**Kick-off: dual-port Fibre Channel host bus adapter**

Server builders need a plug-in card that links one server to a Fibre Channel storage network over two optical ports, each at 2, 4 or 8 Gb/s. We plan 200,000 a year. It is a mid-priced accessory: unit cost counts, but a dropped link costs the customer more.

**What it fits**
- A PCI Express x8 slot. The board stays in the low-profile outline, 167.65 x 68.9 mm and 1.57 mm thick, with parts no more than 14.47 mm above and 2.67 mm below it.
- A full-height rear opening first, closed by the standard 120 x 18.42 x 0.86 mm bracket. The chassis panel backs the bracket along both long edges. The same card must later take a short bracket.
- Standard SFP+ modules, bought by the customer: port opening 14 x 8.95 mm, with the middle of the module's circuit card 2.75 mm above its underside.

**What it must do**
- Hold a latched module against a 90 N pull. Once unlatched, the module is pushed out with 11.5 to 22 N, as the module standard asks.
- Let modules be swapped live from the rear without tools. The card itself is changed with the server off.
- Show each port's state at the rear.
- Draw less than the slot's 25 W.
- Run continuously in 0 to 55 °C air at 1.5 m/s with every chip inside its rating. Air runs along the card in rack servers, but at an angle in some towers.
- Meet Class A radio emission limits with both ports running.
- Weigh under 150 g without modules, so that it rides safely in a shipped server.

**Who makes it**
We assemble, solder and test boards in house. Around us are board houses, moulders, machine shops, extruders, stampers, die casters, forges, spring makers, platers, converters and the usual component distributors.

## Design

## What the brief really loads

Electrically the card is modest. I budget 10 W, 6 W of it in the controller, so the slot's 12 V supplies 10 / 12 = 0.83 A and no extra power plug is needed. The mechanical loads are sharper:

- 90 N outward on a latched module, through thin sheet and solder.
- A latch that bends at every swap and must spring back.
- 6 W to remove, with 14.47 mm of height and air from uncertain directions.
- Two holes in the chassis screen, beside signals at 8.5 Gb/s. Their 4.25 GHz fundamental has a wavelength of 300 / 4.25 = 71 mm.

## Placing two ports in a thin card

A port cage is 9.45 mm high outside. Two stacked make 18.9 mm, over the 14.47 limit, so the ports lie side by side at 22.5 mm pitch. That leaves 8 mm between the 14.5 mm wide cages, enough for a 4.3 mm lamp housing. Each port gets a green and a yellow lamp, whose tips enter 3.1 mm bracket holes.

The controller sits behind the ports, with memory and power coils beyond it. The heat sink starts 1.5 mm behind the cage walls.

| Choice | Taken | Rejected, and why |
|---|---|---|
| Port body | Soft cage with a spring-strip floor | All soft: the latch would take a set. All spring strip: it needs 1 mm inner bends, which crowd the module's corners |
| Cooler | Forged aluminium pins | Extruded fins: good only with air along them. Copper pins: 12.8 cm³ x 8.9 = 114 g, which takes the card to about 194 g |
| Sink clamp | Two sprung push pins | Adhesive tape: the joint carries the sink for life and resists repair |
| Port-to-bracket screen | Metal spring fingers | Conductive foam: it takes a set and drags as the bracket slides on |

## Holding a module, then letting it go

The floor carries a tongue 5.8 mm wide, which rises about 0.55 mm into the port at its catch. The module's 0.65 mm post therefore bends it 1.2 mm. Over 9.6 mm of free length:

- Force: 3 x 193,000 x 0.00755 x 1.2 / 9.6³ = 6 N.
- Root stress: 3 x 193,000 x 0.25 x 1.2 / (2 x 9.6²) = 940 MPa. Release can drop the catch 0.3 mm further, which raises this to 940 x 1.5 / 1.2 = 1,180 MPa at most. Soft stainless yields far below this, so the floor is hard-rolled 301. Even full-hard 301 is sure to only about 965 MPa, so a harder temper that still takes the 1 mm bends must be named before release, and its life over many swaps tested.

The tongue needs room to drop. The cage floor stands 0.3 mm off the board, and the board is notched 3.5 mm deep under each mouth.

The 90 N pull runs through these sections:

- Tongue beside the catch: 90 / (2.6 x 0.25) = 138 MPa.
- Sixteen welded floor lugs, sharing evenly: 90 / (16 x 2 x 0.25) = 11 MPa.
- Eight side-wall tails, if they take it all: 90 / (8 x 0.6 x 0.25) = 75 MPa in shear, against about 120 at yield.
- The board, two M3 screws and the bracket, which the chassis panel backs.

A bow of 0.25 mm spring strip above the host connector pushes the module out. Pressed 0.8 mm, it gives about 13 N if loaded at its middle and 21 N if loaded at its two corners. The first case stresses it to 13 x 14.25 / 4 / (3.8 x 0.25² / 6) = 1,170 MPa, so it too needs the harder temper.

The module rests on the floor, 0.55 mm above the board. The connector's slot is therefore centred at 0.55 + 2.75 = 3.30 mm.

## Closing the screen at the bracket

A collar of 0.05 mm spring strip surrounds each mouth. Its twelve fingers stand 0.26 mm into the window's rim above and below, and 0.36 mm at the sides. The cage roof has 1.5 mm vents, tiny beside 71 mm. The collar is open for 6.4 mm underneath, where the tongue passes.

## Taking 6 W out in any wind

The sink is 70 x 50 mm with 239 tapered round pins, which meet air alike from every side. Pins and open base give about 15,400 mm². With a cautious 30 W/m²K the rise is 6 / (30 x 0.0154) = 13 K. The 0.25 mm pad adds 6 x 0.00025 / (3 x 0.000575) = 0.9 K. Whether that caution covers air that passes around the sink is to be tested.

Each push-pin spring is shortened from 8.2 to 6.2 mm and gives 2 x 70,000 x 0.6⁴ / (8 x 3.8³ x 4) = 10 N. The pin's 3.5 mm barb closes through 3 mm holes, and also keeps the spring (3.2 mm inside) on the pin.

## Pieces and how they are made

At this volume, dies pay for every sheet part.

| Piece | Material | Process | What it asks of the shape |
|---|---|---|---|
| Board | FR4 | Etch, laminate, rout, bevel | Rounded inside corners |
| Bracket | DC01 steel, nickel | Progressive die, tap, tumble, plate | One thickness; reliefs beside the tabs |
| Cage | 304 stainless, tin | Progressive die, multi-slide | One blank; bends of one thickness |
| Cage floor | 301 spring strip, tin | Blank, form, laser-weld | Bends of four thicknesses; tongue along the grain |
| Kick-out spring | 301 spring strip | Blank, form | Ends free to slide |
| Collar | 301 spring strip, tin | Blank, form, spot-weld | Fingers clear of the corner bends |
| Heat sink | 1050 aluminium, black anodised | Forge, skim, drill | Tapered pins; flat chip face |
| Pad | Filled silicone | Die-cut | Plain outline |
| Push-pin spring | 304 wire | Coil | Clear of solid when pressed |
| Labels | White PET | Die-cut | Round corners |

Bought: controller, memory, two power inductors, host connectors, indicators, brass push pins, M3 x 4 screws with locking patch, and washers.

## Building it without trapping anything

1. Reflow chips, coils and host connectors.
2. Snap and weld a floor into each cage, weld on the collar and plate them. Then spring in the kick-out bow from below.
3. Lower each port over its connector, add the indicators and solder the tails. Apply the labels.
4. Stick the pad to the sink, set it on the controller and press in the sprung pins.
5. Slide the bracket over the mouths and drive two screws from above. The same two screws release it for a short bracket.

## Check against the brief

| Target | Verdict |
|---|---|
| Board 167.65 x 68.9 x 1.57 mm | Met, at the standard's sizes |
| 14.47 mm above | Met: sink top at 13.7 |
| 2.67 mm below | Met by the mechanical parts: push pins reach 2.0; soldered underside parts to be checked |
| Bracket 120 x 18.42 x 0.86 mm | Met: 120 mm from the toe's tip to the flange's underside |
| Short bracket later | Not met yet: the same two screws can hold it, but the bracket is still to be drawn. Its flange comes about level with the upper screw, so the tab there needs a shape of its own |
| Port opening and card height | Met: 14 x 8.95 and 2.75 mm |
| 90 N hold | Tongue, lugs and tails hold by sums; solder joints, screws and bracket to be tested |
| 11.5 to 22 N push-out | Not met for every module: 13 to 21 N by beam sums, but length tolerance can take it outside; to be tested |
| Live module swap, no tools | Latch and bow are drawn for it; their temper is to be settled, then tested |
| State shown at the rear | Met: two lamps a port |
| 2, 4 or 8 Gb/s a port | Not shown: board traces to be worked out, then tested for dropped links |
| Under 25 W | 10 W budgeted; to be tested |
| Chips within rating at 55 °C | Not shown: controller lid about 69 °C by estimate; its limit and the 0.9 W memory's temperature to be worked out, then tested |
| Class A emissions | To be tested |
| Under 150 g | Met by estimate: 115 g |
| Mid-range cost | Not costed |

Weak spots, still open:

- Module length tolerance can use up the whole push-out band. A module 0.1 mm short gets only 13 x 0.7 / 0.8 = 11.4 N. Before release, the kick-out spring must become a stack of thinner leaves, softer together and pressed further; a single softer leaf would take a set at this force. Four leaves of 0.125 mm, pressed 1.6 mm, would give the same force at the same stress and half the stiffness, but 4 x 0.125 = 0.5 mm fills the slots in the cage walls. The free height, wider slots and the friction between leaves have to be worked out for the shortest and longest modules. The model still has the single-leaf bow.
- The controller sits 2.2 mm off the middle of the push pins, over its vias. Pad pressure at one edge is then 1 + 6 x 2.2 / 24 = 1.55 times the mean. With equal springs the whole lid stays pressed; how far their forces may differ has to be worked out.
- With a window 0.1 mm off centre, the collar fingers may take a small set at the first fitting; this is to be tested. If they then lose touch, they need a longer span.
- Only 1.53 mm of bracket remains below each latch opening; its bending under the 90 N pull has to be worked out. The bracket's sheared edges can cut the hand that fits or changes the card, so it is tumbled before plating.
- Nothing seals the ports against dust. The buyer must say whether plugs are to come with the card.

design.py (build123d, millimetres) builds the pieces and their assembly, and ends with product, the parts list, where each made piece names the folder of its shop programs. Its other words: bodies: what moves as one, the first standing still; joins: how the copies of a body hold; flexible: thin and springy; springs: their two ends; order: each copy with the way it comes from, and how far; show: about six seconds of the product at work; stands: false if it is held, hung or bolted down; mounted: what a wall, door or bench holds; part_of: the larger machine; limbs: a latch, tab or flap that bends as part of its piece; yearly: how many are made in a year; spec: the ratings, loads, sizes and flows of such a product; tools: tool points with their payload.

FILE: design.py
from math import cos, radians, tan

from build123d import *


# Card coordinates: x from the board's bracket edge, y from the finger tips, z from the board's top face.

# Board: PCIe card, x8, low profile
BOARD_L, BOARD_H, BOARD_T = 167.65, 68.9, 1.57
EDGE_Y, FOOT_Y, FOOT_L = 12.7, 4.5, 15
GUARD_X0, GUARD_X1 = 33.35, 41.35  # the tab that keeps the card out of a PCI slot
FINGERS_X0, FINGERS_X1, FINGERS_CHAMFER = 45, 96.3, 0.5
KEY_X, KEY_W, KEY_DEPTH = 57.15, 1.9, 8.4
BEVEL_ANGLE, BEVEL_DEPTH = 20, 1.3
ROUTER_R = 1
NOTCH_DEPTH, NOTCH_W = 3.5, 15.5
SCREW_X, SCREW_YS, SCREW_HOLE = 7.5, (9.2, 63.6), 3.2
TOOLING_AT, TOOLING_D = [(14.7, 65.8), (164.8, 65.8), (164.8, 16.4)], 3.2
DEBUG_AT, DEBUG_SPAN, DEBUG_HOLE = (145.5, 61.3), 27.4, 2.6
DEBUG_HOLES = [(DEBUG_AT[0] + side * DEBUG_SPAN / 2, DEBUG_AT[1]) for side in (-1, 1)]
PORT_YS = (46.3, 23.8)

# Cage: SFP cage, 14 x 8.95 x 48.8, tinned to take solder; its own y is 0 on the port's centre line
CAGE_T, CAGE_R = 0.25, 0.25
CAGE_W, CAGE_H, CAGE_L = 14 + 2 * CAGE_T, 8.95 + 2 * CAGE_T, 48.8
MOUTH_X, STANDOFF = -4.5, 0.3
REAR_X, ROOF_Z, CAGE_Z = MOUTH_X + CAGE_L, STANDOFF + CAGE_H, STANDOFF + CAGE_H / 2
CORNER = CAGE_R + CAGE_T
SLIT, SEAM = 0.4, 0.05
EAVES_Z, SEAM_Y = ROOF_Z - CORNER, CAGE_W / 2 - CAGE_T - SEAM
SKIRT_X, RELIEF_X, WALL_END = 2.5, REAR_X - 2.8, REAR_X + 0.5  # the walls stand on the board, part from the roof, and end
DATUM_X = 44.2  # rear pin row of the SFP land pattern
TAIL_XS = {side: [DATUM_X - back - 10 * i for i in range(4)] for side, back in ((1, 7.1), (-1, 2.1))}
REAR_TAIL_YS, FLOOR_TAIL_X, FLOOR_TAIL_YS = (-4.8, 0, 4.8), DATUM_X - 17.1, (-3.95, 1.45)  # no tail under the latch tongue
TAIL_W, TAIL_L, TAIL_POINT, SHOULDER_W, TAIL_HOLE = 0.6, 2.4, 0.4, 1.4, 1.05  # the land pattern has holes of 0.85 to 1.05
TAILS = ([(x, side * (CAGE_W - CAGE_T) / 2) for side, xs in TAIL_XS.items() for x in xs]
         + [(DATUM_X, y) for y in REAR_TAIL_YS] + [(FLOOR_TAIL_X, y) for y in FLOOR_TAIL_YS])
LUG_XS, LUG_W = (-2.5, 1, *[4.6 + 5 * i for i in range(6)]), 2  # lugs of the floor, laser-welded in slots of both walls
REAR_LUG_ZS, REAR_LUG_W, LUG_SLOT = (1.6, 4.3), 1.4, CAGE_T + SEAM  # lugs of the rear wall
VENT_D, VENT_X, VENT_PITCH, VENT_Y = 1.5, 11.3, 9.1, 4
VENTS = [(VENT_X + VENT_PITCH * i / 2, y) for i in range(7) for y in ((0,) if i % 2 else (-VENT_Y, VENT_Y))]
BRIDGE_X, BRIDGE_L, BRIDGE_W, BRIDGE_H = 6.1, 5, 2, 0.2

# Cage floor with the latch: spring strip, which the cage's tight corners would crack, so a piece of its own
SPRING_STRIP_R, FLOOR_END = 4 * CAGE_T, 31
FLOOR_Z, FLOOR_TAIL_SHIFT = STANDOFF + CAGE_T / 2, 0.1  # the tails stand back, so that their bends clear the holes' rims
FLOOR_NOTCH_X = FLOOR_TAIL_X - SPRING_STRIP_R - SLIT
TONGUE_W, TONGUE_ROOT, TONGUE_KNEE, TONGUE_RISE = 5.8, 7.5, 7, 3.5  # set 0.55 into the port at its catch, it follows a lifted module
TONGUE_PIVOT, TONGUE_SWING = 5.4, 11.5  # the catch drops 0.3 below the 0.65 post; the tongue bends all along and has no hinge
TONGUE_L, LIP_L, LIP_ANGLE = 11.1, 1.9, 35
CATCH = [(MOUTH_X + x, y) for x, y in ((2.4, -1.6), (3, -1.6), (5.4, -0.5), (5.4, 0.5), (3, 1.6), (2.4, 1.6))]  # for the SFP latch post, 2.65 x 2.6
CATCH_X = CATCH[0][0]
CATCH_Z = FLOOR_Z + (TONGUE_KNEE - CATCH_X) * tan(radians(TONGUE_RISE))

# Kick-out spring: a bow over the connector, whose ends slide in slots of the walls; a latched module presses it 0.8, with 13 to 21 N
BOW_Z, BOW_W, BOW_CREST, BOW_ANGLE = 7.5, 3.8, 6.5, 22
BOW_LEG, BOW_END_L, BOW_END_W = 3.65, 1.15, 2.4
BOW_SEAT_X, BOW_SLOT = 44, 0.5
BOW_X = BOW_SEAT_X - (CAGE_W - BOW_CREST) / 2 * tan(radians(BOW_ANGLE)) - CAGE_T / 2 / cos(radians(BOW_ANGLE))

# Grounding collar: its fingers stand 0.26 to 0.36 into the rim of the window, and bear on the cage with their toes
COLLAR_T, COLLAR_BEND_R, BAND_W, COLLAR_GAP = 0.05, 1, 0.8, 6.4
FINGER_XS, FINGER_RISES = (-3.4, -1.2, 1.4, 4, 4.7), (0, 0.7, 0.5, 0, 0.15)  # root, crest, knee, toe, tip
ROOF_FINGERS = [(-6.6, -4.75), (-4.45, -0.15), (0.15, 4.45), (4.75, 6.6)]
WALL_FINGERS = [(-4.05, -1.55), (-1.25, 1.25), (1.55, 4.05)]
FLOOR_FINGERS = [(-6.6, -COLLAR_GAP / 2), (COLLAR_GAP / 2, 6.6)]

# Host connector: SFP, 20 contacts
SOCKET_X, SOCKET_SIZE = MOUTH_X + 38.4, (9.2, 11.2, 5.4)
SOCKET_SLOT, MODULE_CARD_Z = (6, 9.4, 1.3), 2.75  # the middle of an SFP module's card, over the cage's floor on which the module rests
SOCKET_SLOT_Z = STANDOFF + CAGE_T + MODULE_CARD_Z
PEG_X, PEG_Y, PEG_D, PEG_L, PEG_HOLE = DATUM_X - 6.2, 4.8, 1.4, 1.2, 1.55

# Indicator: two 3 mm lamps in one housing, beside each port
LAMP_Y, LAMP_ZS, LAMP_D, LAMP_TIP_X, LAMP_L = 10.85, (2.5, 7.5), 2.9, -1.4, 5.6
HOUSING_X, HOUSING_SIZE = 2.2, (14.8, 4.3, 9.7)
LEAD_X, LEAD_PITCH, LEAD_W, LEAD_L, LEAD_HOLE = 8.2, 2.54, 0.5, 2.5, 0.9

# Bracket: PCIe bracket, full height, 120 x 18.42 x 0.86
BRACKET_T, BRACKET_R, BRACKET_W, BRACKET_L = 0.86, 0.5, 18.42, 120
FACE_X, FLANGE_Y = -1.9, 104.86  # outer face; underside of the flange
LOW_Z = -BOARD_T - BRACKET_T
HIGH_Z, MID_Z = LOW_Z + BRACKET_W, LOW_Z + BRACKET_W / 2
TOE_W, TOE_Y, TOE_ANGLE, TIP_Y = 10.2, FLANGE_Y - 112.75, 5, FLANGE_Y - BRACKET_L
KNEE_Y, TAPER = TOE_Y - 1, (BRACKET_W - TOE_W) / 2
FLANGE_L, FLANGE_W, FLANGE_SHIFT, SHIFT_Y = 11.43, 19.05, 2.54, 101.2
FLANGE_Z1 = HIGH_Z - FLANGE_SHIFT
FLANGE_Z0 = FLANGE_Z1 - FLANGE_W
SLOT_X, SLOT_W = FACE_X - 5.08, 4.42  # for the 6-32 chassis screw
KEYWAY_Z, KEYWAY_W, KEYWAY_DEPTH = 4, 3.2, 3.8
END_R, EDGE_R = 1.5, 0.5
WINDOW_W, WINDOW_H = 15.25, 10.4  # SFP bezel opening
LATCH_ROOM_W, LATCH_ROOM_Z = 6, -0.9
LAMP_HOLE = 3.1
RIB_Y, RIB_L, RIB_W, RIB_H, RIB_ZS = 75.3, 24, 1, 0.6, (MID_Z - 4.15, MID_Z + 4.15)
TAB_END, TAB_W, RELIEF_W, RELIEF_Z = 12.4, 7.9, 1.5, -1.35
THREAD_D, THREAD_COLLAR_H, WASHER_T = 3, 1, 0.5  # 1.86 of thread: collar and screw end within the 2.67 that PCIe allows under the board

# Controller and pad
CHIP_AT, CHIP_WATTS = (83.5, 40), 6  # over its field of vias, which lies behind the middle of the push pins
CHIP_W, CHIP_H, LID_W, LID_H, PAD_T, PAD_R = 27, 2.15, 24, 0.7, 0.25, 1

# Buffer memory and power coils
BUFFER_AT, BUFFER_SIZE = (125, 37.5), (17, 15, 1.4)
SQUARE_COIL_AT, SQUARE_COIL_SIZE, COIL_LAND_Y = (146.3, 39.5), (10.5, 11, 6.1), 4.9
DRUM_COIL_AT, DRUM_D, DRUM_H, DRUM_FLANGE, WINDING_D, DRUM_BASE = (159.9, 39.6), 8.6, 5.2, 1.3, 7.4, (9.4, 12.6, 1.2)

# Heat sink
SINK_AT, SINK_L, SINK_W, SINK_BASE, SINK_R, SINK_DRAFT = (81.3, 40), 70, 50, 2, 0.8, 3
SINK_Z = CHIP_H + PAD_T
FIN_COUNT, FIN_PITCH, FIN_H, FIN_ROOT_D, FIN_TIP_D = (19, 13), 3.75, 9.3, 2.1, 1.55
PUSH_OFFSETS, PUSH_HOLE = [(-30, 20), (30, -20)], 3
PUSH_AT = [(SINK_AT[0] + x, SINK_AT[1] + y) for x, y in PUSH_OFFSETS]
BARE_HOLES = [(TOOLING_AT, TOOLING_D), (DEBUG_HOLES, DEBUG_HOLE)]
BOARD_HOLES = [([(SCREW_X, y) for y in SCREW_YS], SCREW_HOLE), (PUSH_AT, PUSH_HOLE), *BARE_HOLES]

# Push pin and spring: each leg of the barb closes 0.3 in the holes, and the barb keeps the spring on the pin
HEAD_D, HEAD_H, HEAD_Z, SHANK_D = 5, 1.2, 10.6, 2.85
BARB_D, BARB_L, BARB_TIP_D, BARB_FLATS, BARB_SLIT_W, BARB_SLIT_L = 3.5, 2, 2.4, 1.6, 1.4, 13.5
SPRING_D, SPRING_WIRE, SPRING_COILS, SPRING_FREE = 4.4, 0.6, 4, 8.2
SPRING_Z = SINK_Z + SINK_BASE
SPRING_L = HEAD_Z - SPRING_Z

# Labels, blank: square ones on top, strips underneath as (x, y, turn)
LABEL_W, LABEL_T, LABEL_R = 9.5, 0.1, 1
LABELS_AT = [(121, 51.2), (121.8, 19), (135.4, 20.5)]
STRIP_W, PART_LABEL_L, ADDRESS_LABEL_L = 6.3, 22, 31.5
PART_LABELS_AT, ADDRESS_LABELS_AT = [(15, 49.2, 0), (15, 26.7, 0), (94.5, 65.4, 0)], [(33.5, 35.05, 0), (53, 41, 90)]

MIN_X = (Align.MIN, Align.CENTER, Align.MIN)
ON_BASE = (Align.CENTER, Align.CENTER, Align.MIN)


def rounded(corners):
    """A face from corners (x, y) or (x, y, radius)."""
    with BuildSketch() as face:
        Polygon(*[c[:2] for c in corners], align=None)
        for x, y, r in (c for c in corners if len(c) == 3):
            fillet(face.vertices().sort_by_distance((x, y, 0))[0], r)
    return face.sketch


def bent(path, thickness, radius):
    """The section of a strip whose middle follows the path, with this inner bend radius."""
    with BuildSketch() as section:
        with BuildLine():
            FilletPolyline(*path, radius=radius + thickness / 2)
        trace(line_width=thickness)
    return section.sketch


def toward(start, length, angle):
    return Vector(start) + Vector(length, 0).rotate(Axis.Z, angle)


def board_outline():
    key0, key1, c = KEY_X - KEY_W / 2, KEY_X + KEY_W / 2, FINGERS_CHAMFER
    corners = [(0, FOOT_Y), (FOOT_L, FOOT_Y), (FOOT_L, EDGE_Y, ROUTER_R), (GUARD_X0, EDGE_Y, ROUTER_R), (GUARD_X0, FOOT_Y),
               (GUARD_X1, FOOT_Y), (GUARD_X1, EDGE_Y, 1.7), (FINGERS_X0, EDGE_Y, 1.7), (FINGERS_X0, c), (FINGERS_X0 + c, 0),
               (key0 - c, 0), (key0, c), (key0, KEY_DEPTH, 0.9), (key1, KEY_DEPTH, 0.9), (key1, c), (key1 + c, 0),
               (FINGERS_X1 - c, 0), (FINGERS_X1, c), (FINGERS_X1, EDGE_Y, ROUTER_R), (BOARD_L, EDGE_Y), (BOARD_L, BOARD_H), (0, BOARD_H)]
    for y in PORT_YS:
        y0, y1 = y - NOTCH_W / 2, y + NOTCH_W / 2
        corners += [(0, y1), (NOTCH_DEPTH, y1, ROUTER_R), (NOTCH_DEPTH, y0, ROUTER_R), (0, y0)]
    return rounded(corners)


def make_board():
    with BuildPart() as board:
        with BuildSketch():
            add(board_outline())
        extrude(amount=BOARD_T)
        # Bevel on both faces of the fingers
        with BuildSketch(Plane.YZ):
            drop = BEVEL_DEPTH * tan(radians(BEVEL_ANGLE))
            Polygon((0, 0), (BEVEL_DEPTH, 0), (0, drop), align=None)
            Polygon((0, BOARD_T), (0, BOARD_T - drop), (BEVEL_DEPTH, BOARD_T), align=None)
        extrude(amount=BOARD_L, mode=Mode.SUBTRACT)
        with BuildSketch():
            for places, d in BOARD_HOLES:
                with Locations(places):
                    Circle(d / 2)
            with Locations([(0, y) for y in PORT_YS]):
                for places, d in ((TAILS, TAIL_HOLE), ([(PEG_X, -PEG_Y), (PEG_X, PEG_Y)], PEG_HOLE),
                                  ([(LEAD_X + i * LEAD_PITCH, LAMP_Y) for i in range(4)], LEAD_HOLE)):
                    with Locations(places):
                        Circle(d / 2)
        extrude(amount=BOARD_T, mode=Mode.SUBTRACT)
    return board.part


def bracket_edges():
    """The face's lower and upper edge as corners (y, z, radius), from the toe to the flange."""
    step = LOW_Z - FLANGE_Z0
    low = [(TIP_Y, MID_Z - TOE_W / 2, END_R), (TOE_Y, MID_Z - TOE_W / 2, EDGE_R), (TOE_Y + TAPER, LOW_Z, EDGE_R),
           (SHIFT_Y - step, LOW_Z, EDGE_R), (SHIFT_Y, FLANGE_Z0, EDGE_R)]
    high = [(TIP_Y, MID_Z + TOE_W / 2, END_R), (TOE_Y, MID_Z + TOE_W / 2, EDGE_R), (TOE_Y + TAPER, HIGH_Z, EDGE_R),
            (SHIFT_Y - FLANGE_SHIFT, HIGH_Z, EDGE_R), (SHIFT_Y, FLANGE_Z1, EDGE_R)]
    return low, high


def flange_end():
    """The flange's free edge as corners (x, z, radius), with its keyway."""
    x, z0, z1 = FACE_X - FLANGE_L, KEYWAY_Z - KEYWAY_W / 2, KEYWAY_Z + KEYWAY_W / 2
    return [(x, FLANGE_Z0, END_R), (x, z0, EDGE_R), (x + KEYWAY_DEPTH, z0, EDGE_R),
            (x + KEYWAY_DEPTH, z1, EDGE_R), (x, z1, EDGE_R), (x, FLANGE_Z1, END_R)]


def window(y):
    """A port's opening as corners (y, z, radius), with room for the latch tongue below."""
    z0, z1 = CAGE_Z - WINDOW_H / 2, CAGE_Z + WINDOW_H / 2
    half = [(LATCH_ROOM_W / 2, LATCH_ROOM_Z), (LATCH_ROOM_W / 2 + 1, z0), (WINDOW_W / 2, z0), (WINDOW_W / 2, z1)]
    return [(y + a, z, EDGE_R) for a, z in half] + [(y - a, z, EDGE_R) for a, z in half[::-1]]


def make_bracket():
    x, top = FACE_X + BRACKET_T / 2, FLANGE_Y + BRACKET_T
    low, high = bracket_edges()
    with BuildPart() as bracket:
        # Toe, face and flange
        with BuildSketch(Plane.XY.offset(FLANGE_Z0)):
            toe = toward((x, KNEE_Y), KNEE_Y - TIP_Y + 1, -90 - TOE_ANGLE)
            add(bent([toe, (x, KNEE_Y), (x, top - BRACKET_T / 2), (FACE_X - FLANGE_L, top - BRACKET_T / 2)], BRACKET_T, BRACKET_R))
        extrude(amount=HIGH_Z - FLANGE_Z0)
        with BuildSketch(Plane.YZ):
            add(rounded(low + [(top, FLANGE_Z0), (top, FLANGE_Z1)] + high[::-1]))
            for y in PORT_YS:
                add(rounded(window(y)), mode=Mode.SUBTRACT)
            with Locations([(y + LAMP_Y, z) for y in PORT_YS for z in LAMP_ZS]):
                Circle(LAMP_HOLE / 2, mode=Mode.SUBTRACT)
            with Locations([(y, LOW_Z) for y in SCREW_YS]):
                Rectangle(TAB_W, 2 * (BRACKET_T + BRACKET_R), mode=Mode.SUBTRACT)
                with GridLocations(TAB_W + RELIEF_W, 0, 2, 1):
                    SlotCenterToCenter(2 * (RELIEF_Z - LOW_Z), RELIEF_W, rotation=90, mode=Mode.SUBTRACT)
        extrude(amount=FACE_X - FLANGE_L, mode=Mode.INTERSECT)
        with BuildSketch(Plane.XZ):
            add(rounded([(0, HIGH_Z), (0, FLANGE_Z0)] + flange_end() + [(FACE_X - 1, FLANGE_Z1), (FACE_X - 1, HIGH_Z)]))
            with Locations((SLOT_X, FLANGE_Z0)):
                SlotCenterToCenter(2 * (LOW_Z - FLANGE_Z0), SLOT_W, rotation=90, mode=Mode.SUBTRACT)
        extrude(amount=top, both=True, mode=Mode.INTERSECT)
        # Two ribs, pressed inward
        for face, mode in ((FACE_X + BRACKET_T, Mode.ADD), (FACE_X, Mode.SUBTRACT)):
            with BuildSketch(Plane.YZ.offset(face)):
                with Locations([(RIB_Y, z) for z in RIB_ZS]):
                    SlotOverall(RIB_L + 2 * RIB_H, RIB_W + 2 * RIB_H)
            extrude(amount=RIB_H, taper=45, mode=mode)
        # Tabs under the board, with tapped collars
        for y in SCREW_YS:
            z = LOW_Z + BRACKET_T / 2
            with BuildSketch(Plane.XZ.offset(-y)):
                add(bent([(x, 0), (x, z), (TAB_END, z)], BRACKET_T, BRACKET_R))
            extrude(amount=TAB_W / 2, both=True)
        fillet(bracket.edges().filter_by(Axis.Z).group_by(Axis.X)[-1], END_R)
        with Locations([(SCREW_X, y, LOW_Z - THREAD_COLLAR_H) for y in SCREW_YS]):
            Cylinder((THREAD_D + BRACKET_T) / 2, THREAD_COLLAR_H, align=ON_BASE)
            Hole(THREAD_D / 2)
    return bracket.part


def tail(middle):
    """A pointed solder tail as corners (along the wall, z); its shoulder stands on the board."""
    half = [(SHOULDER_W / 2, STANDOFF), (SHOULDER_W / 2, 0), (TAIL_W / 2, 0), (TAIL_W / 2, TAIL_POINT - TAIL_L), (TAIL_W / 4, -TAIL_L)]
    return [(middle - a, z) for a, z in half] + [(middle + a, z) for a, z in half[::-1]]


def side_wall(side):
    """A wall of the cage in (x, z), with its tails and the slots for floor, rear wall and kick-out spring."""
    chin = STANDOFF + LUG_SLOT
    with BuildSketch() as wall:
        Polygon((MOUTH_X, chin), (SKIRT_X, chin), (SKIRT_X, 0), (WALL_END, 0), (WALL_END, EAVES_Z), (MOUTH_X, EAVES_Z), align=None)
        for x in TAIL_XS[side]:
            Polygon(*tail(x), align=None)
        with Locations([(x, STANDOFF + LUG_SLOT / 2) for x in LUG_XS]):
            Rectangle(LUG_W + 2 * SEAM, LUG_SLOT, mode=Mode.SUBTRACT)
        with Locations([(REAR_X - LUG_SLOT / 2, z) for z in REAR_LUG_ZS]):
            Rectangle(LUG_SLOT, REAR_LUG_W + 4 * SEAM, mode=Mode.SUBTRACT)
        with Locations((BOW_SEAT_X - BOW_SLOT / 2, BOW_Z)):
            Rectangle(BOW_SLOT, BOW_END_W + 2 * SEAM, mode=Mode.SUBTRACT)
    return wall.sketch


def rear_wall():
    """The rear wall in (y, z), with its tails and lugs."""
    with BuildSketch() as wall:
        with Locations((0, STANDOFF)):
            Rectangle(2 * SEAM_Y, EAVES_Z - STANDOFF, align=(Align.CENTER, Align.MIN))
        with Locations([(0, z) for z in REAR_LUG_ZS]):
            Rectangle(CAGE_W, REAR_LUG_W)
        for y in REAR_TAIL_YS:
            Polygon(*tail(y), align=None)
    return wall.sketch

def make_cage():
    y, roof, rear = (CAGE_W - CAGE_T) / 2, ROOF_Z - CAGE_T / 2, REAR_X - CAGE_T / 2
    with BuildPart() as cage:
        # Roof, folded down at both sides and at the rear
        with BuildSketch(Plane.YZ.offset(MOUTH_X)):
            add(bent([(y, CAGE_Z), (y, roof), (-y, roof), (-y, CAGE_Z)], CAGE_T, CAGE_R))
        extrude(amount=RELIEF_X - MOUTH_X)
        with BuildSketch(Plane.XZ):
            add(bent([(RELIEF_X, roof), (rear, roof), (rear, CAGE_Z)], CAGE_T, CAGE_R))
        extrude(amount=CAGE_W / 2 - CORNER, both=True)
        for plane, wall in ((Plane.XZ.offset(-y), side_wall(1)), (Plane.XZ.offset(y), side_wall(-1)), (Plane.YZ.offset(rear), rear_wall())):
            with BuildSketch(plane):
                add(wall)
            extrude(amount=CAGE_T / 2, both=True)
        # Vents, and a bridge behind the collar
        with Locations([(a, b, ROOF_Z) for a, b in VENTS]):
            Hole(VENT_D / 2, CAGE_T)
        for z, mode in ((ROOF_Z, Mode.ADD), (ROOF_Z - CAGE_T, Mode.SUBTRACT)):
            with BuildSketch(Plane.YZ.offset(BRIDGE_X)):
                with Locations((0, z)):
                    Trapezoid(BRIDGE_L, BRIDGE_H, 45, align=(Align.CENTER, Align.MIN))
            extrude(amount=BRIDGE_W / 2, both=True, mode=mode)
    return cage.part

def floor_plate():
    """The flat part of the cage's floor, with its lugs, and notches for tongue and tails."""
    left = (Align.MIN, Align.CENTER)
    with BuildSketch() as plate:
        with Locations((MOUTH_X, 0)):
            Rectangle(FLOOR_END - MOUTH_X, 2 * SEAM_Y, align=left)
        with Locations([(x, 0) for x in LUG_XS]):
            Rectangle(LUG_W, CAGE_W)
        with Locations((MOUTH_X, 0)):
            Rectangle(TONGUE_ROOT - MOUTH_X, TONGUE_W + 2 * SLIT, align=left, mode=Mode.SUBTRACT)
        with Locations([(FLOOR_NOTCH_X, y) for y in FLOOR_TAIL_YS]):
            Rectangle(FLOOR_END, TAIL_W + 2 * SLIT, align=left, mode=Mode.SUBTRACT)
    return plate.sketch


def make_floor():
    knee, x = (TONGUE_KNEE, FLOOR_Z), FLOOR_TAIL_X + FLOOR_TAIL_SHIFT
    crest = toward(knee, TONGUE_L, 180 - TONGUE_RISE)
    with BuildPart() as floor:
        with BuildSketch(Plane.XY.offset(STANDOFF)):
            add(floor_plate())
        extrude(amount=CAGE_T)
        # Latch tongue with its lead-in lip and catch
        with BuildSketch(Plane.XZ):
            add(bent([(TONGUE_ROOT, FLOOR_Z), knee, crest, toward(crest, LIP_L, 180 - TONGUE_RISE + LIP_ANGLE)], CAGE_T, SPRING_STRIP_R))
        extrude(amount=TONGUE_W / 2, both=True)
        with BuildSketch(Pos(TONGUE_KNEE, 0, FLOOR_Z) * Rot(Y=TONGUE_RISE) * Pos(-TONGUE_KNEE, 0, 0)):
            Polygon(*CATCH, align=None)
        extrude(amount=CAGE_T, both=True, mode=Mode.SUBTRACT)
        # Solder tails
        with BuildSketch(*[Plane.XZ.offset(-y) for y in FLOOR_TAIL_YS]):
            add(bent([(FLOOR_NOTCH_X, FLOOR_Z), (x, FLOOR_Z), (x, -TAIL_L)], CAGE_T, SPRING_STRIP_R))
        extrude(amount=TAIL_W / 2, both=True)
    return floor.part


def make_bow():
    low, high = (BOW_X, -BOW_CREST / 2), (BOW_X, BOW_CREST / 2)
    with BuildPart() as bow:
        for leg, width in ((BOW_LEG, BOW_W), (BOW_LEG + BOW_END_L, BOW_END_W)):
            with BuildSketch(Plane.XY.offset(BOW_Z)):
                add(bent([toward(low, leg, BOW_ANGLE - 90), low, high, toward(high, leg, 90 - BOW_ANGLE)], CAGE_T, SPRING_STRIP_R))
            extrude(amount=width / 2, both=True)
    return bow.part


def finger_path():
    """The middle of a spring finger as (x, height over the cage); its flared tip leads it over the mouth."""
    return [(x, COLLAR_T / 2 + rise) for x, rise in ((MOUTH_X, 0), *zip(FINGER_XS, FINGER_RISES))]


def make_collar():
    y, z = (CAGE_W + COLLAR_T) / 2, (CAGE_H + COLLAR_T) / 2
    with BuildPart() as collar:
        # Band, open underneath for the latch tongue
        with BuildSketch(Plane.YZ.offset(MOUTH_X)):
            add(bent([(COLLAR_GAP / 2, -z), (y, -z), (y, z), (-y, z), (-y, -z), (-COLLAR_GAP / 2, -z)], COLLAR_T, CORNER))
        extrude(amount=BAND_W)
        # Bowed fingers on all four sides
        for turn, out, fingers in ((0, CAGE_H, ROOF_FINGERS), (90, CAGE_W, WALL_FINGERS), (180, CAGE_H, FLOOR_FINGERS), (270, CAGE_W, WALL_FINGERS)):
            for a, b in fingers:
                with BuildSketch(Plane(Rot(X=turn) * Pos(0, b, out / 2) * Rot(X=90))):
                    add(bent(finger_path(), COLLAR_T, COLLAR_BEND_R))
                extrude(amount=b - a)
    return collar.part


def make_socket():
    with BuildPart() as socket:
        with Locations((SOCKET_X, 0, 0)):
            Box(*SOCKET_SIZE, align=MIN_X)
        with Locations((SOCKET_X, 0, SOCKET_SLOT_Z)):
            Box(*SOCKET_SLOT, align=(Align.MIN, Align.CENTER, Align.CENTER), mode=Mode.SUBTRACT)
        chamfer(socket.faces().sort_by(Axis.X)[0].inner_wires()[0].edges(), 0.5)
        with Locations((PEG_X, -PEG_Y, -PEG_L), (PEG_X, PEG_Y, -PEG_L)):
            Cylinder(PEG_D / 2, PEG_L, align=ON_BASE)
    return socket.part


def make_lamp(level):
    z = LAMP_ZS[level]
    with BuildPart() as lamp:
        with BuildSketch(Plane.YZ.offset(LAMP_TIP_X)):
            with Locations((0, z)):
                Circle(LAMP_D / 2)
        extrude(amount=LAMP_L)
        fillet(lamp.edges().sort_by(Axis.X)[0], 1.3)
        with BuildSketch(Plane.XZ):
            for i, height in enumerate((z - 1, z + 1)):
                x = LEAD_X + (2 * level + i) * LEAD_PITCH
                add(bent([(LAMP_TIP_X + LAMP_L, height), (x, height), (x, -LEAD_L)], LEAD_W, LEAD_W))
        extrude(amount=LEAD_W / 2, both=True)
    return lamp.part


def make_lamp_housing():
    with BuildPart() as housing:
        with Locations((HOUSING_X, 0, 0)):
            Box(*HOUSING_SIZE, align=MIN_X)
        chamfer(housing.edges().filter_by(Axis.X).group_by(Axis.Z)[-1], 0.3)
        for level in (0, 1):
            add(make_lamp(level), mode=Mode.SUBTRACT)
    return housing.part


def make_controller():
    with BuildPart() as chip:
        Box(CHIP_W, CHIP_W, CHIP_H - LID_H, align=ON_BASE)
        Box(LID_W, LID_W, CHIP_H, align=ON_BASE)
    return chip.part


def make_buffer():
    with BuildPart() as chip:
        Box(*BUFFER_SIZE, align=ON_BASE)
        chamfer(chip.edges().group_by(Axis.Z)[-1], 0.2)
    return chip.part


def make_square_coil():
    with BuildPart() as coil:
        Box(*SQUARE_COIL_SIZE, align=ON_BASE)
        fillet(coil.edges().filter_by(Axis.Z), 1)
        fillet(coil.edges().group_by(Axis.Z)[-1], 0.4)
        with GridLocations(0, SQUARE_COIL_SIZE[1], 1, 2):
            Box(3, 1, 2, align=ON_BASE)
    return coil.part


def make_drum_coil():
    with BuildPart() as coil:
        Box(*DRUM_BASE, align=ON_BASE)
        chamfer(coil.edges().filter_by(Axis.Z), 3)
        Cylinder(WINDING_D / 2, DRUM_H, align=ON_BASE)
        with Locations((0, 0, DRUM_BASE[2] - DRUM_FLANGE / 2), (0, 0, DRUM_H - DRUM_FLANGE)):
            Cylinder(DRUM_D / 2, DRUM_FLANGE, align=ON_BASE)
        fillet(coil.edges().sort_by(Axis.Z)[-1], 0.4)
    return coil.part


def make_pad():
    with BuildPart() as pad:
        with BuildSketch():
            RectangleRounded(LID_W, LID_W, PAD_R)
        extrude(amount=PAD_T)
    return pad.part


def make_sink(stock=0, drilled=True):
    """With stock under its base and undrilled, it is the forging."""
    columns, rows = FIN_COUNT
    fins = [((i - (columns - 1) / 2) * FIN_PITCH, (j - (rows - 1) / 2) * FIN_PITCH) for i in range(columns) for j in range(rows)
            if not (i < 2 and j >= rows - 2 or i >= columns - 2 and j < 2)]  # four give way to each push pin
    with BuildPart() as sink:
        with BuildSketch(Plane.XY.offset(SINK_BASE)):
            RectangleRounded(SINK_L, SINK_W, SINK_R)
        extrude(amount=-SINK_BASE - stock, taper=SINK_DRAFT)
        with Locations((0, 0, SINK_BASE)), Locations(fins):
            Cone(FIN_ROOT_D / 2, FIN_TIP_D / 2, FIN_H, align=ON_BASE)
        if drilled:
            with Locations(PUSH_OFFSETS):
                Hole(PUSH_HOLE / 2)
    return sink.part


def make_push_pin():
    tip = -BOARD_T - BARB_L
    with BuildPart() as pin:
        with BuildSketch(Plane.XZ):
            add(rounded([(0, tip), (BARB_TIP_D / 2, tip), (BARB_D / 2, -BOARD_T - 0.3), (BARB_D / 2, -BOARD_T), (SHANK_D / 2, -BOARD_T),
                         (SHANK_D / 2, HEAD_Z), (HEAD_D / 2, HEAD_Z), (HEAD_D / 2, HEAD_Z + HEAD_H, 0.3), (0, HEAD_Z + HEAD_H)]))
        revolve(axis=Axis.Z)
        with Locations((0, 0, tip)):
            Box(BARB_SLIT_W, HEAD_D, BARB_SLIT_L, align=ON_BASE, mode=Mode.SUBTRACT)
            # Flats let the closed barb pass the hole
            with GridLocations(0, BARB_FLATS + BARB_D, 1, 2):
                Box(BARB_D, BARB_D, BARB_L, align=ON_BASE, mode=Mode.SUBTRACT)
    return pin.part


def make_spring():
    """The room that the coils take as fitted"""
    with BuildPart() as spring:
        Cylinder(SPRING_D / 2, SPRING_L, align=ON_BASE)
        Hole(SPRING_D / 2 - SPRING_WIRE)
    return spring.part


def make_screw():
    """ISO 7045 M3 x 4"""
    with BuildPart() as screw:
        Cylinder(2.8, 2.4, align=ON_BASE)
        fillet(screw.edges().sort_by(Axis.Z)[-1], 1.3)
        Cylinder(THREAD_D / 2, 4, align=(Align.CENTER, Align.CENTER, Align.MAX))
        for plane in (Plane.XZ, Plane.YZ):
            with BuildSketch(plane):
                Polygon((-1.6, 2.4), (-0.5, 0.7), (0.5, 0.7), (1.6, 2.4), align=None)
            extrude(amount=0.35, both=True, mode=Mode.SUBTRACT)
    return screw.part


def make_washer():
    """ISO 7089 M3"""
    with BuildPart() as washer:
        Cylinder(3.5, WASHER_T, align=ON_BASE)
        Hole(1.6)
    return washer.part


def make_label(length=LABEL_W, width=LABEL_W):
    with BuildPart() as label:
        with BuildSketch():
            RectangleRounded(length, width, LABEL_R)
        extrude(amount=LABEL_T)
    return label.part


LIFT = -FLANGE_Z0


def at(x=0, y=0, z=0):
    return Location((x, y, z + LIFT))


if __name__ == "__main__":
    cage, floor, bow, collar, socket = make_cage(), make_floor(), make_bow(), make_collar(), make_socket()
    label, part_label, address_label = make_label(), make_label(PART_LABEL_L, STRIP_W), make_label(ADDRESS_LABEL_L, STRIP_W)
    housing, yellow, green = make_lamp_housing(), make_lamp(0), make_lamp(1)
    pin, spring, screw, washer = make_push_pin(), make_spring(), make_screw(), make_washer()
    assembly = Compound(children=[
        at(z=-BOARD_T) * make_board(),  # Board-1
        at() * make_bracket(),  # Bracket-1
        *[at(SCREW_X, y) * washer for y in SCREW_YS],  # Washer
        *[at(SCREW_X, y, WASHER_T) * screw for y in SCREW_YS],  # Screw
        *[at(0, y) * cage for y in PORT_YS],  # Cage
        *[at(0, y) * floor for y in PORT_YS],  # Cage floor
        *[at(0, y) * bow for y in PORT_YS],  # Kick-out spring
        *[at(0, y, CAGE_Z) * collar for y in PORT_YS],  # Spring collar
        *[at(0, y) * socket for y in PORT_YS],  # SFP connector
        *[at(0, y + LAMP_Y) * housing for y in PORT_YS],  # Indicator housing
        *[at(0, y + LAMP_Y) * green for y in PORT_YS],  # Green LED
        *[at(0, y + LAMP_Y) * yellow for y in PORT_YS],  # Yellow LED
        at(*CHIP_AT) * make_controller(),  # Controller-1
        at(*BUFFER_AT) * make_buffer(),  # Buffer memory-1
        at(*SQUARE_COIL_AT) * make_square_coil(),  # Square inductor-1
        at(*DRUM_COIL_AT) * make_drum_coil(),  # Drum inductor-1
        at(*CHIP_AT, CHIP_H) * make_pad(),  # Thermal pad-1
        at(*SINK_AT, SINK_Z) * make_sink(),  # Heat sink-1
        *[at(*xy, SPRING_Z) * spring for xy in PUSH_AT],  # Spring
        *[at(*xy) * pin for xy in PUSH_AT],  # Push pin
        *[at(*xy) * label for xy in LABELS_AT],  # Label
        *[at(x, y, -BOARD_T) * Rot(180, 0, turn) * part_label for x, y, turn in PART_LABELS_AT],  # Part label
        *[at(x, y, -BOARD_T) * Rot(180, 0, turn) * address_label for x, y, turn in ADDRESS_LABELS_AT],  # Address label
    ])

UP, DOWN, BOTH = [0, 0, 1], [0, 0, -1], (1, 2)
REFLOWED = ["Controller-1", "Buffer memory-1", "Square inductor-1", "Drum inductor-1", "SFP connector-1", "SFP connector-2"]
TOP_LABELS = [f"Label-{n}" for n in (1, 2, 3)]
BACK_LABELS = [f"Part label-{n}" for n in (1, 2, 3)] + [f"Address label-{n}" for n in BOTH]
INDICATOR = "bi-level right-angle LED indicator 3 mm, green over yellow, 2 V 10 mA"
product = {
    "name": "Dual-port 8 Gb/s Fibre Channel host bus adapter",
    "yearly": 200000,
    "pieces": {
        "Board": {"folder": "board", "material": "FR4", "finish": "green"},
        "Bracket": {"folder": "bracket", "material": "steel DC01", "finish": "nickel",
                    "threads": [{"male": False, "d": THREAD_D, "pitch": 0.5, "from": [SCREW_X, y, -BOARD_T], "to": [SCREW_X, y, LOW_Z - THREAD_COLLAR_H]} for y in SCREW_YS]},
        "Cage": {"folder": "cage", "material": "stainless steel 304", "finish": "tin"},
        "Cage floor": {"folder": "floor", "material": "stainless spring steel 301", "finish": "tin"},
        "Kick-out spring": {"folder": "bow", "material": "stainless spring steel 301", "finish": "stainless steel", "flexible": True},
        "Spring collar": {"folder": "collar", "material": "stainless spring steel 301", "finish": "tin", "flexible": True},
        "Heat sink": {"folder": "sink", "material": "aluminium 1050-H14", "finish": "black anodised aluminium"},
        "Thermal pad": {"folder": "pad", "material": "silicone", "finish": "grey rubber"},  # ceramic-filled, 3 W/mK
        "Spring": {"folder": "spring", "material": "stainless steel 304", "finish": "stainless steel"},
        "Label": {"folder": "label", "material": "PET", "finish": "white plastic"},
        "Part label": {"folder": "part_label", "material": "PET", "finish": "white plastic"},
        "Address label": {"folder": "address_label", "material": "PET", "finish": "white plastic"},
        "Screw": {"bought": "ISO7045 M3x4, with locking patch", "finish": "zinc steel"},
        "Washer": {"bought": "ISO7089 M3", "finish": "zinc steel"},
        "Push pin": {"bought": "heat sink push pin 3 x 15.4, brass", "material": "brass", "finish": "brass", "grams": 0.6, "flexible": True},  # only its slit barb springs
        "SFP connector": {"bought": "SFP+ host connector, 20 contacts at 0.8, 0.5 A", "material": "LCP", "finish": "black plastic", "grams": 0.8},
        "Controller": {"bought": f"Fibre Channel controller chip, BGA 676, 27 x 27, {CHIP_WATTS} W", "material": "copper", "finish": "nickel", "grams": 5},  # only its lid is copper
        "Buffer memory": {"bought": "synchronous SRAM chip, BGA 165, 15 x 17, 3.3 V 0.9 W", "material": "epoxy", "finish": "#26282a plastic", "grams": 0.6},
        "Square inductor": {"bought": "shielded power inductor 0.7 uH 16 A, 10.5 x 11 x 6.1", "material": "ferrite", "finish": "black plastic", "grams": 3.5},
        "Drum inductor": {"bought": "drum power inductor 4.7 uH 4.8 A, 9.4 x 12.6 x 5.2", "material": "ferrite", "finish": "black plastic", "grams": 1.1},
        "Indicator housing": {"bought": INDICATOR, "material": "PA6 V0", "finish": "black plastic", "grams": 0.7},
        "Green LED": {"bought": INDICATOR, "material": "epoxy", "finish": "#3cc850 plastic", "grams": 0.15},
        "Yellow LED": {"bought": INDICATOR, "material": "epoxy", "finish": "#e0c020 plastic", "grams": 0.15},
    },
    "bodies": {"card": ["Board-1"]},
    "joins": [*[[part, "Board-1", "solder"] for part in REFLOWED], ["Thermal pad-1", "Heat sink-1", "glue"],
              *[[f"{part}-{n}", "Board-1", "solder"] for n in BOTH for part in ("Cage", "Cage floor", "Green LED", "Yellow LED")],
              *[[f"{part}-{n}", f"Cage-{n}", how] for n in BOTH
                for part, how in (("Cage floor", "snap"), ("Cage floor", "weld"), ("Spring collar", "weld"), ("Kick-out spring", "snap"))],
              *[[f"Push pin-{n}", "Board-1", "snap"] for n in BOTH],
              *[[label, "Board-1", "glue"] for label in TOP_LABELS + BACK_LABELS]],
    "limbs": [{"name": f"latch {n}", "of": f"Cage floor-{n}", "box": [[MOUTH_X - LIP_L, -(TONGUE_W + SLIT) / 2, -1], [TONGUE_PIVOT, (TONGUE_W + SLIT) / 2, 2]],
               "at": [TONGUE_PIVOT, y, LIFT + FLOOR_Z], "axis": [0, -1, 0], "range": [0, TONGUE_SWING]} for n, y in zip(BOTH, PORT_YS)],
    "springs": [{"copy": f"Spring-{n}", "from": ["card", [*xy, LIFT + SPRING_Z]], "to": ["card", [*xy, LIFT + HEAD_Z]]} for n, xy in zip(BOTH, PUSH_AT)],
    "order": [
        {"put": ["Board-1"]},
        {"put": REFLOWED, "from": UP, "travel": 10},
        *[step for n in BOTH for step in (
            {"group": f"port {n}", "steps": [{"put": [f"Cage-{n}"]}, {"put": [f"Cage floor-{n}"], "from": DOWN, "travel": 10},
                                             {"put": [f"Spring collar-{n}"], "from": [-1, 0, 0], "travel": 15},
                                             {"put": [f"Kick-out spring-{n}"], "from": DOWN, "travel": 15}]},
            {"put": [f"@port {n}"], "from": UP, "travel": 15},
            {"put": [f"Indicator housing-{n}", f"Green LED-{n}", f"Yellow LED-{n}"], "from": UP, "travel": 15})],
        {"put": TOP_LABELS, "from": UP, "travel": 15},
        {"put": BACK_LABELS, "from": DOWN, "travel": 10},
        {"group": "cooler", "steps": [{"put": ["Heat sink-1"]}, {"put": ["Thermal pad-1"], "from": DOWN, "travel": 5}]},
        {"put": ["@cooler"], "from": UP, "travel": 15},
        *[step for n in BOTH for step in (
            {"group": f"sprung pin {n}", "steps": [{"put": [f"Spring-{n}"]}, {"put": [f"Push pin-{n}"], "from": UP, "travel": 20}]},
            {"put": [f"@sprung pin {n}"], "from": UP, "travel": 20})],
        {"put": ["Bracket-1"], "from": [-1, 0, 0], "travel": 25},
        {"put": ["Washer-1", "Washer-2"], "from": UP, "travel": 20},
        {"put": ["Screw-1", "Screw-2"], "from": UP, "travel": 25},
    ],
    "show": [{"move": {"latch 1": TONGUE_SWING, "latch 2": TONGUE_SWING}, "seconds": 1.5}, {"move": {"latch 1": 0, "latch 2": 0}, "seconds": 1},
             {"light": True, "seconds": 3.5}],
    "stands": False,
    "mounted": ["Bracket-1"],
    "part_of": "server",
    "spec": {"mates": [["Board-1", "PCIe card"], ["Bracket-1", "PCIe bracket"], ["Cage-1", "SFP cage"]],
             "loads": [{"on": "Cage floor-1", "newtons": 90, "way": [-1, 0, 0], "at": [CATCH_X, PORT_YS[0], LIFT + CATCH_Z]}],  # a pull on a latched module
             "swap": {"pull": [0, 1, 0], "grip": "Bracket-1", "tools": True},
             "air": {"in": [1, 0, 0], "watts": 10, "rise": 10, "m_s": 1.5}, "volts": 12, "watts": 10, "grams": 115},
}
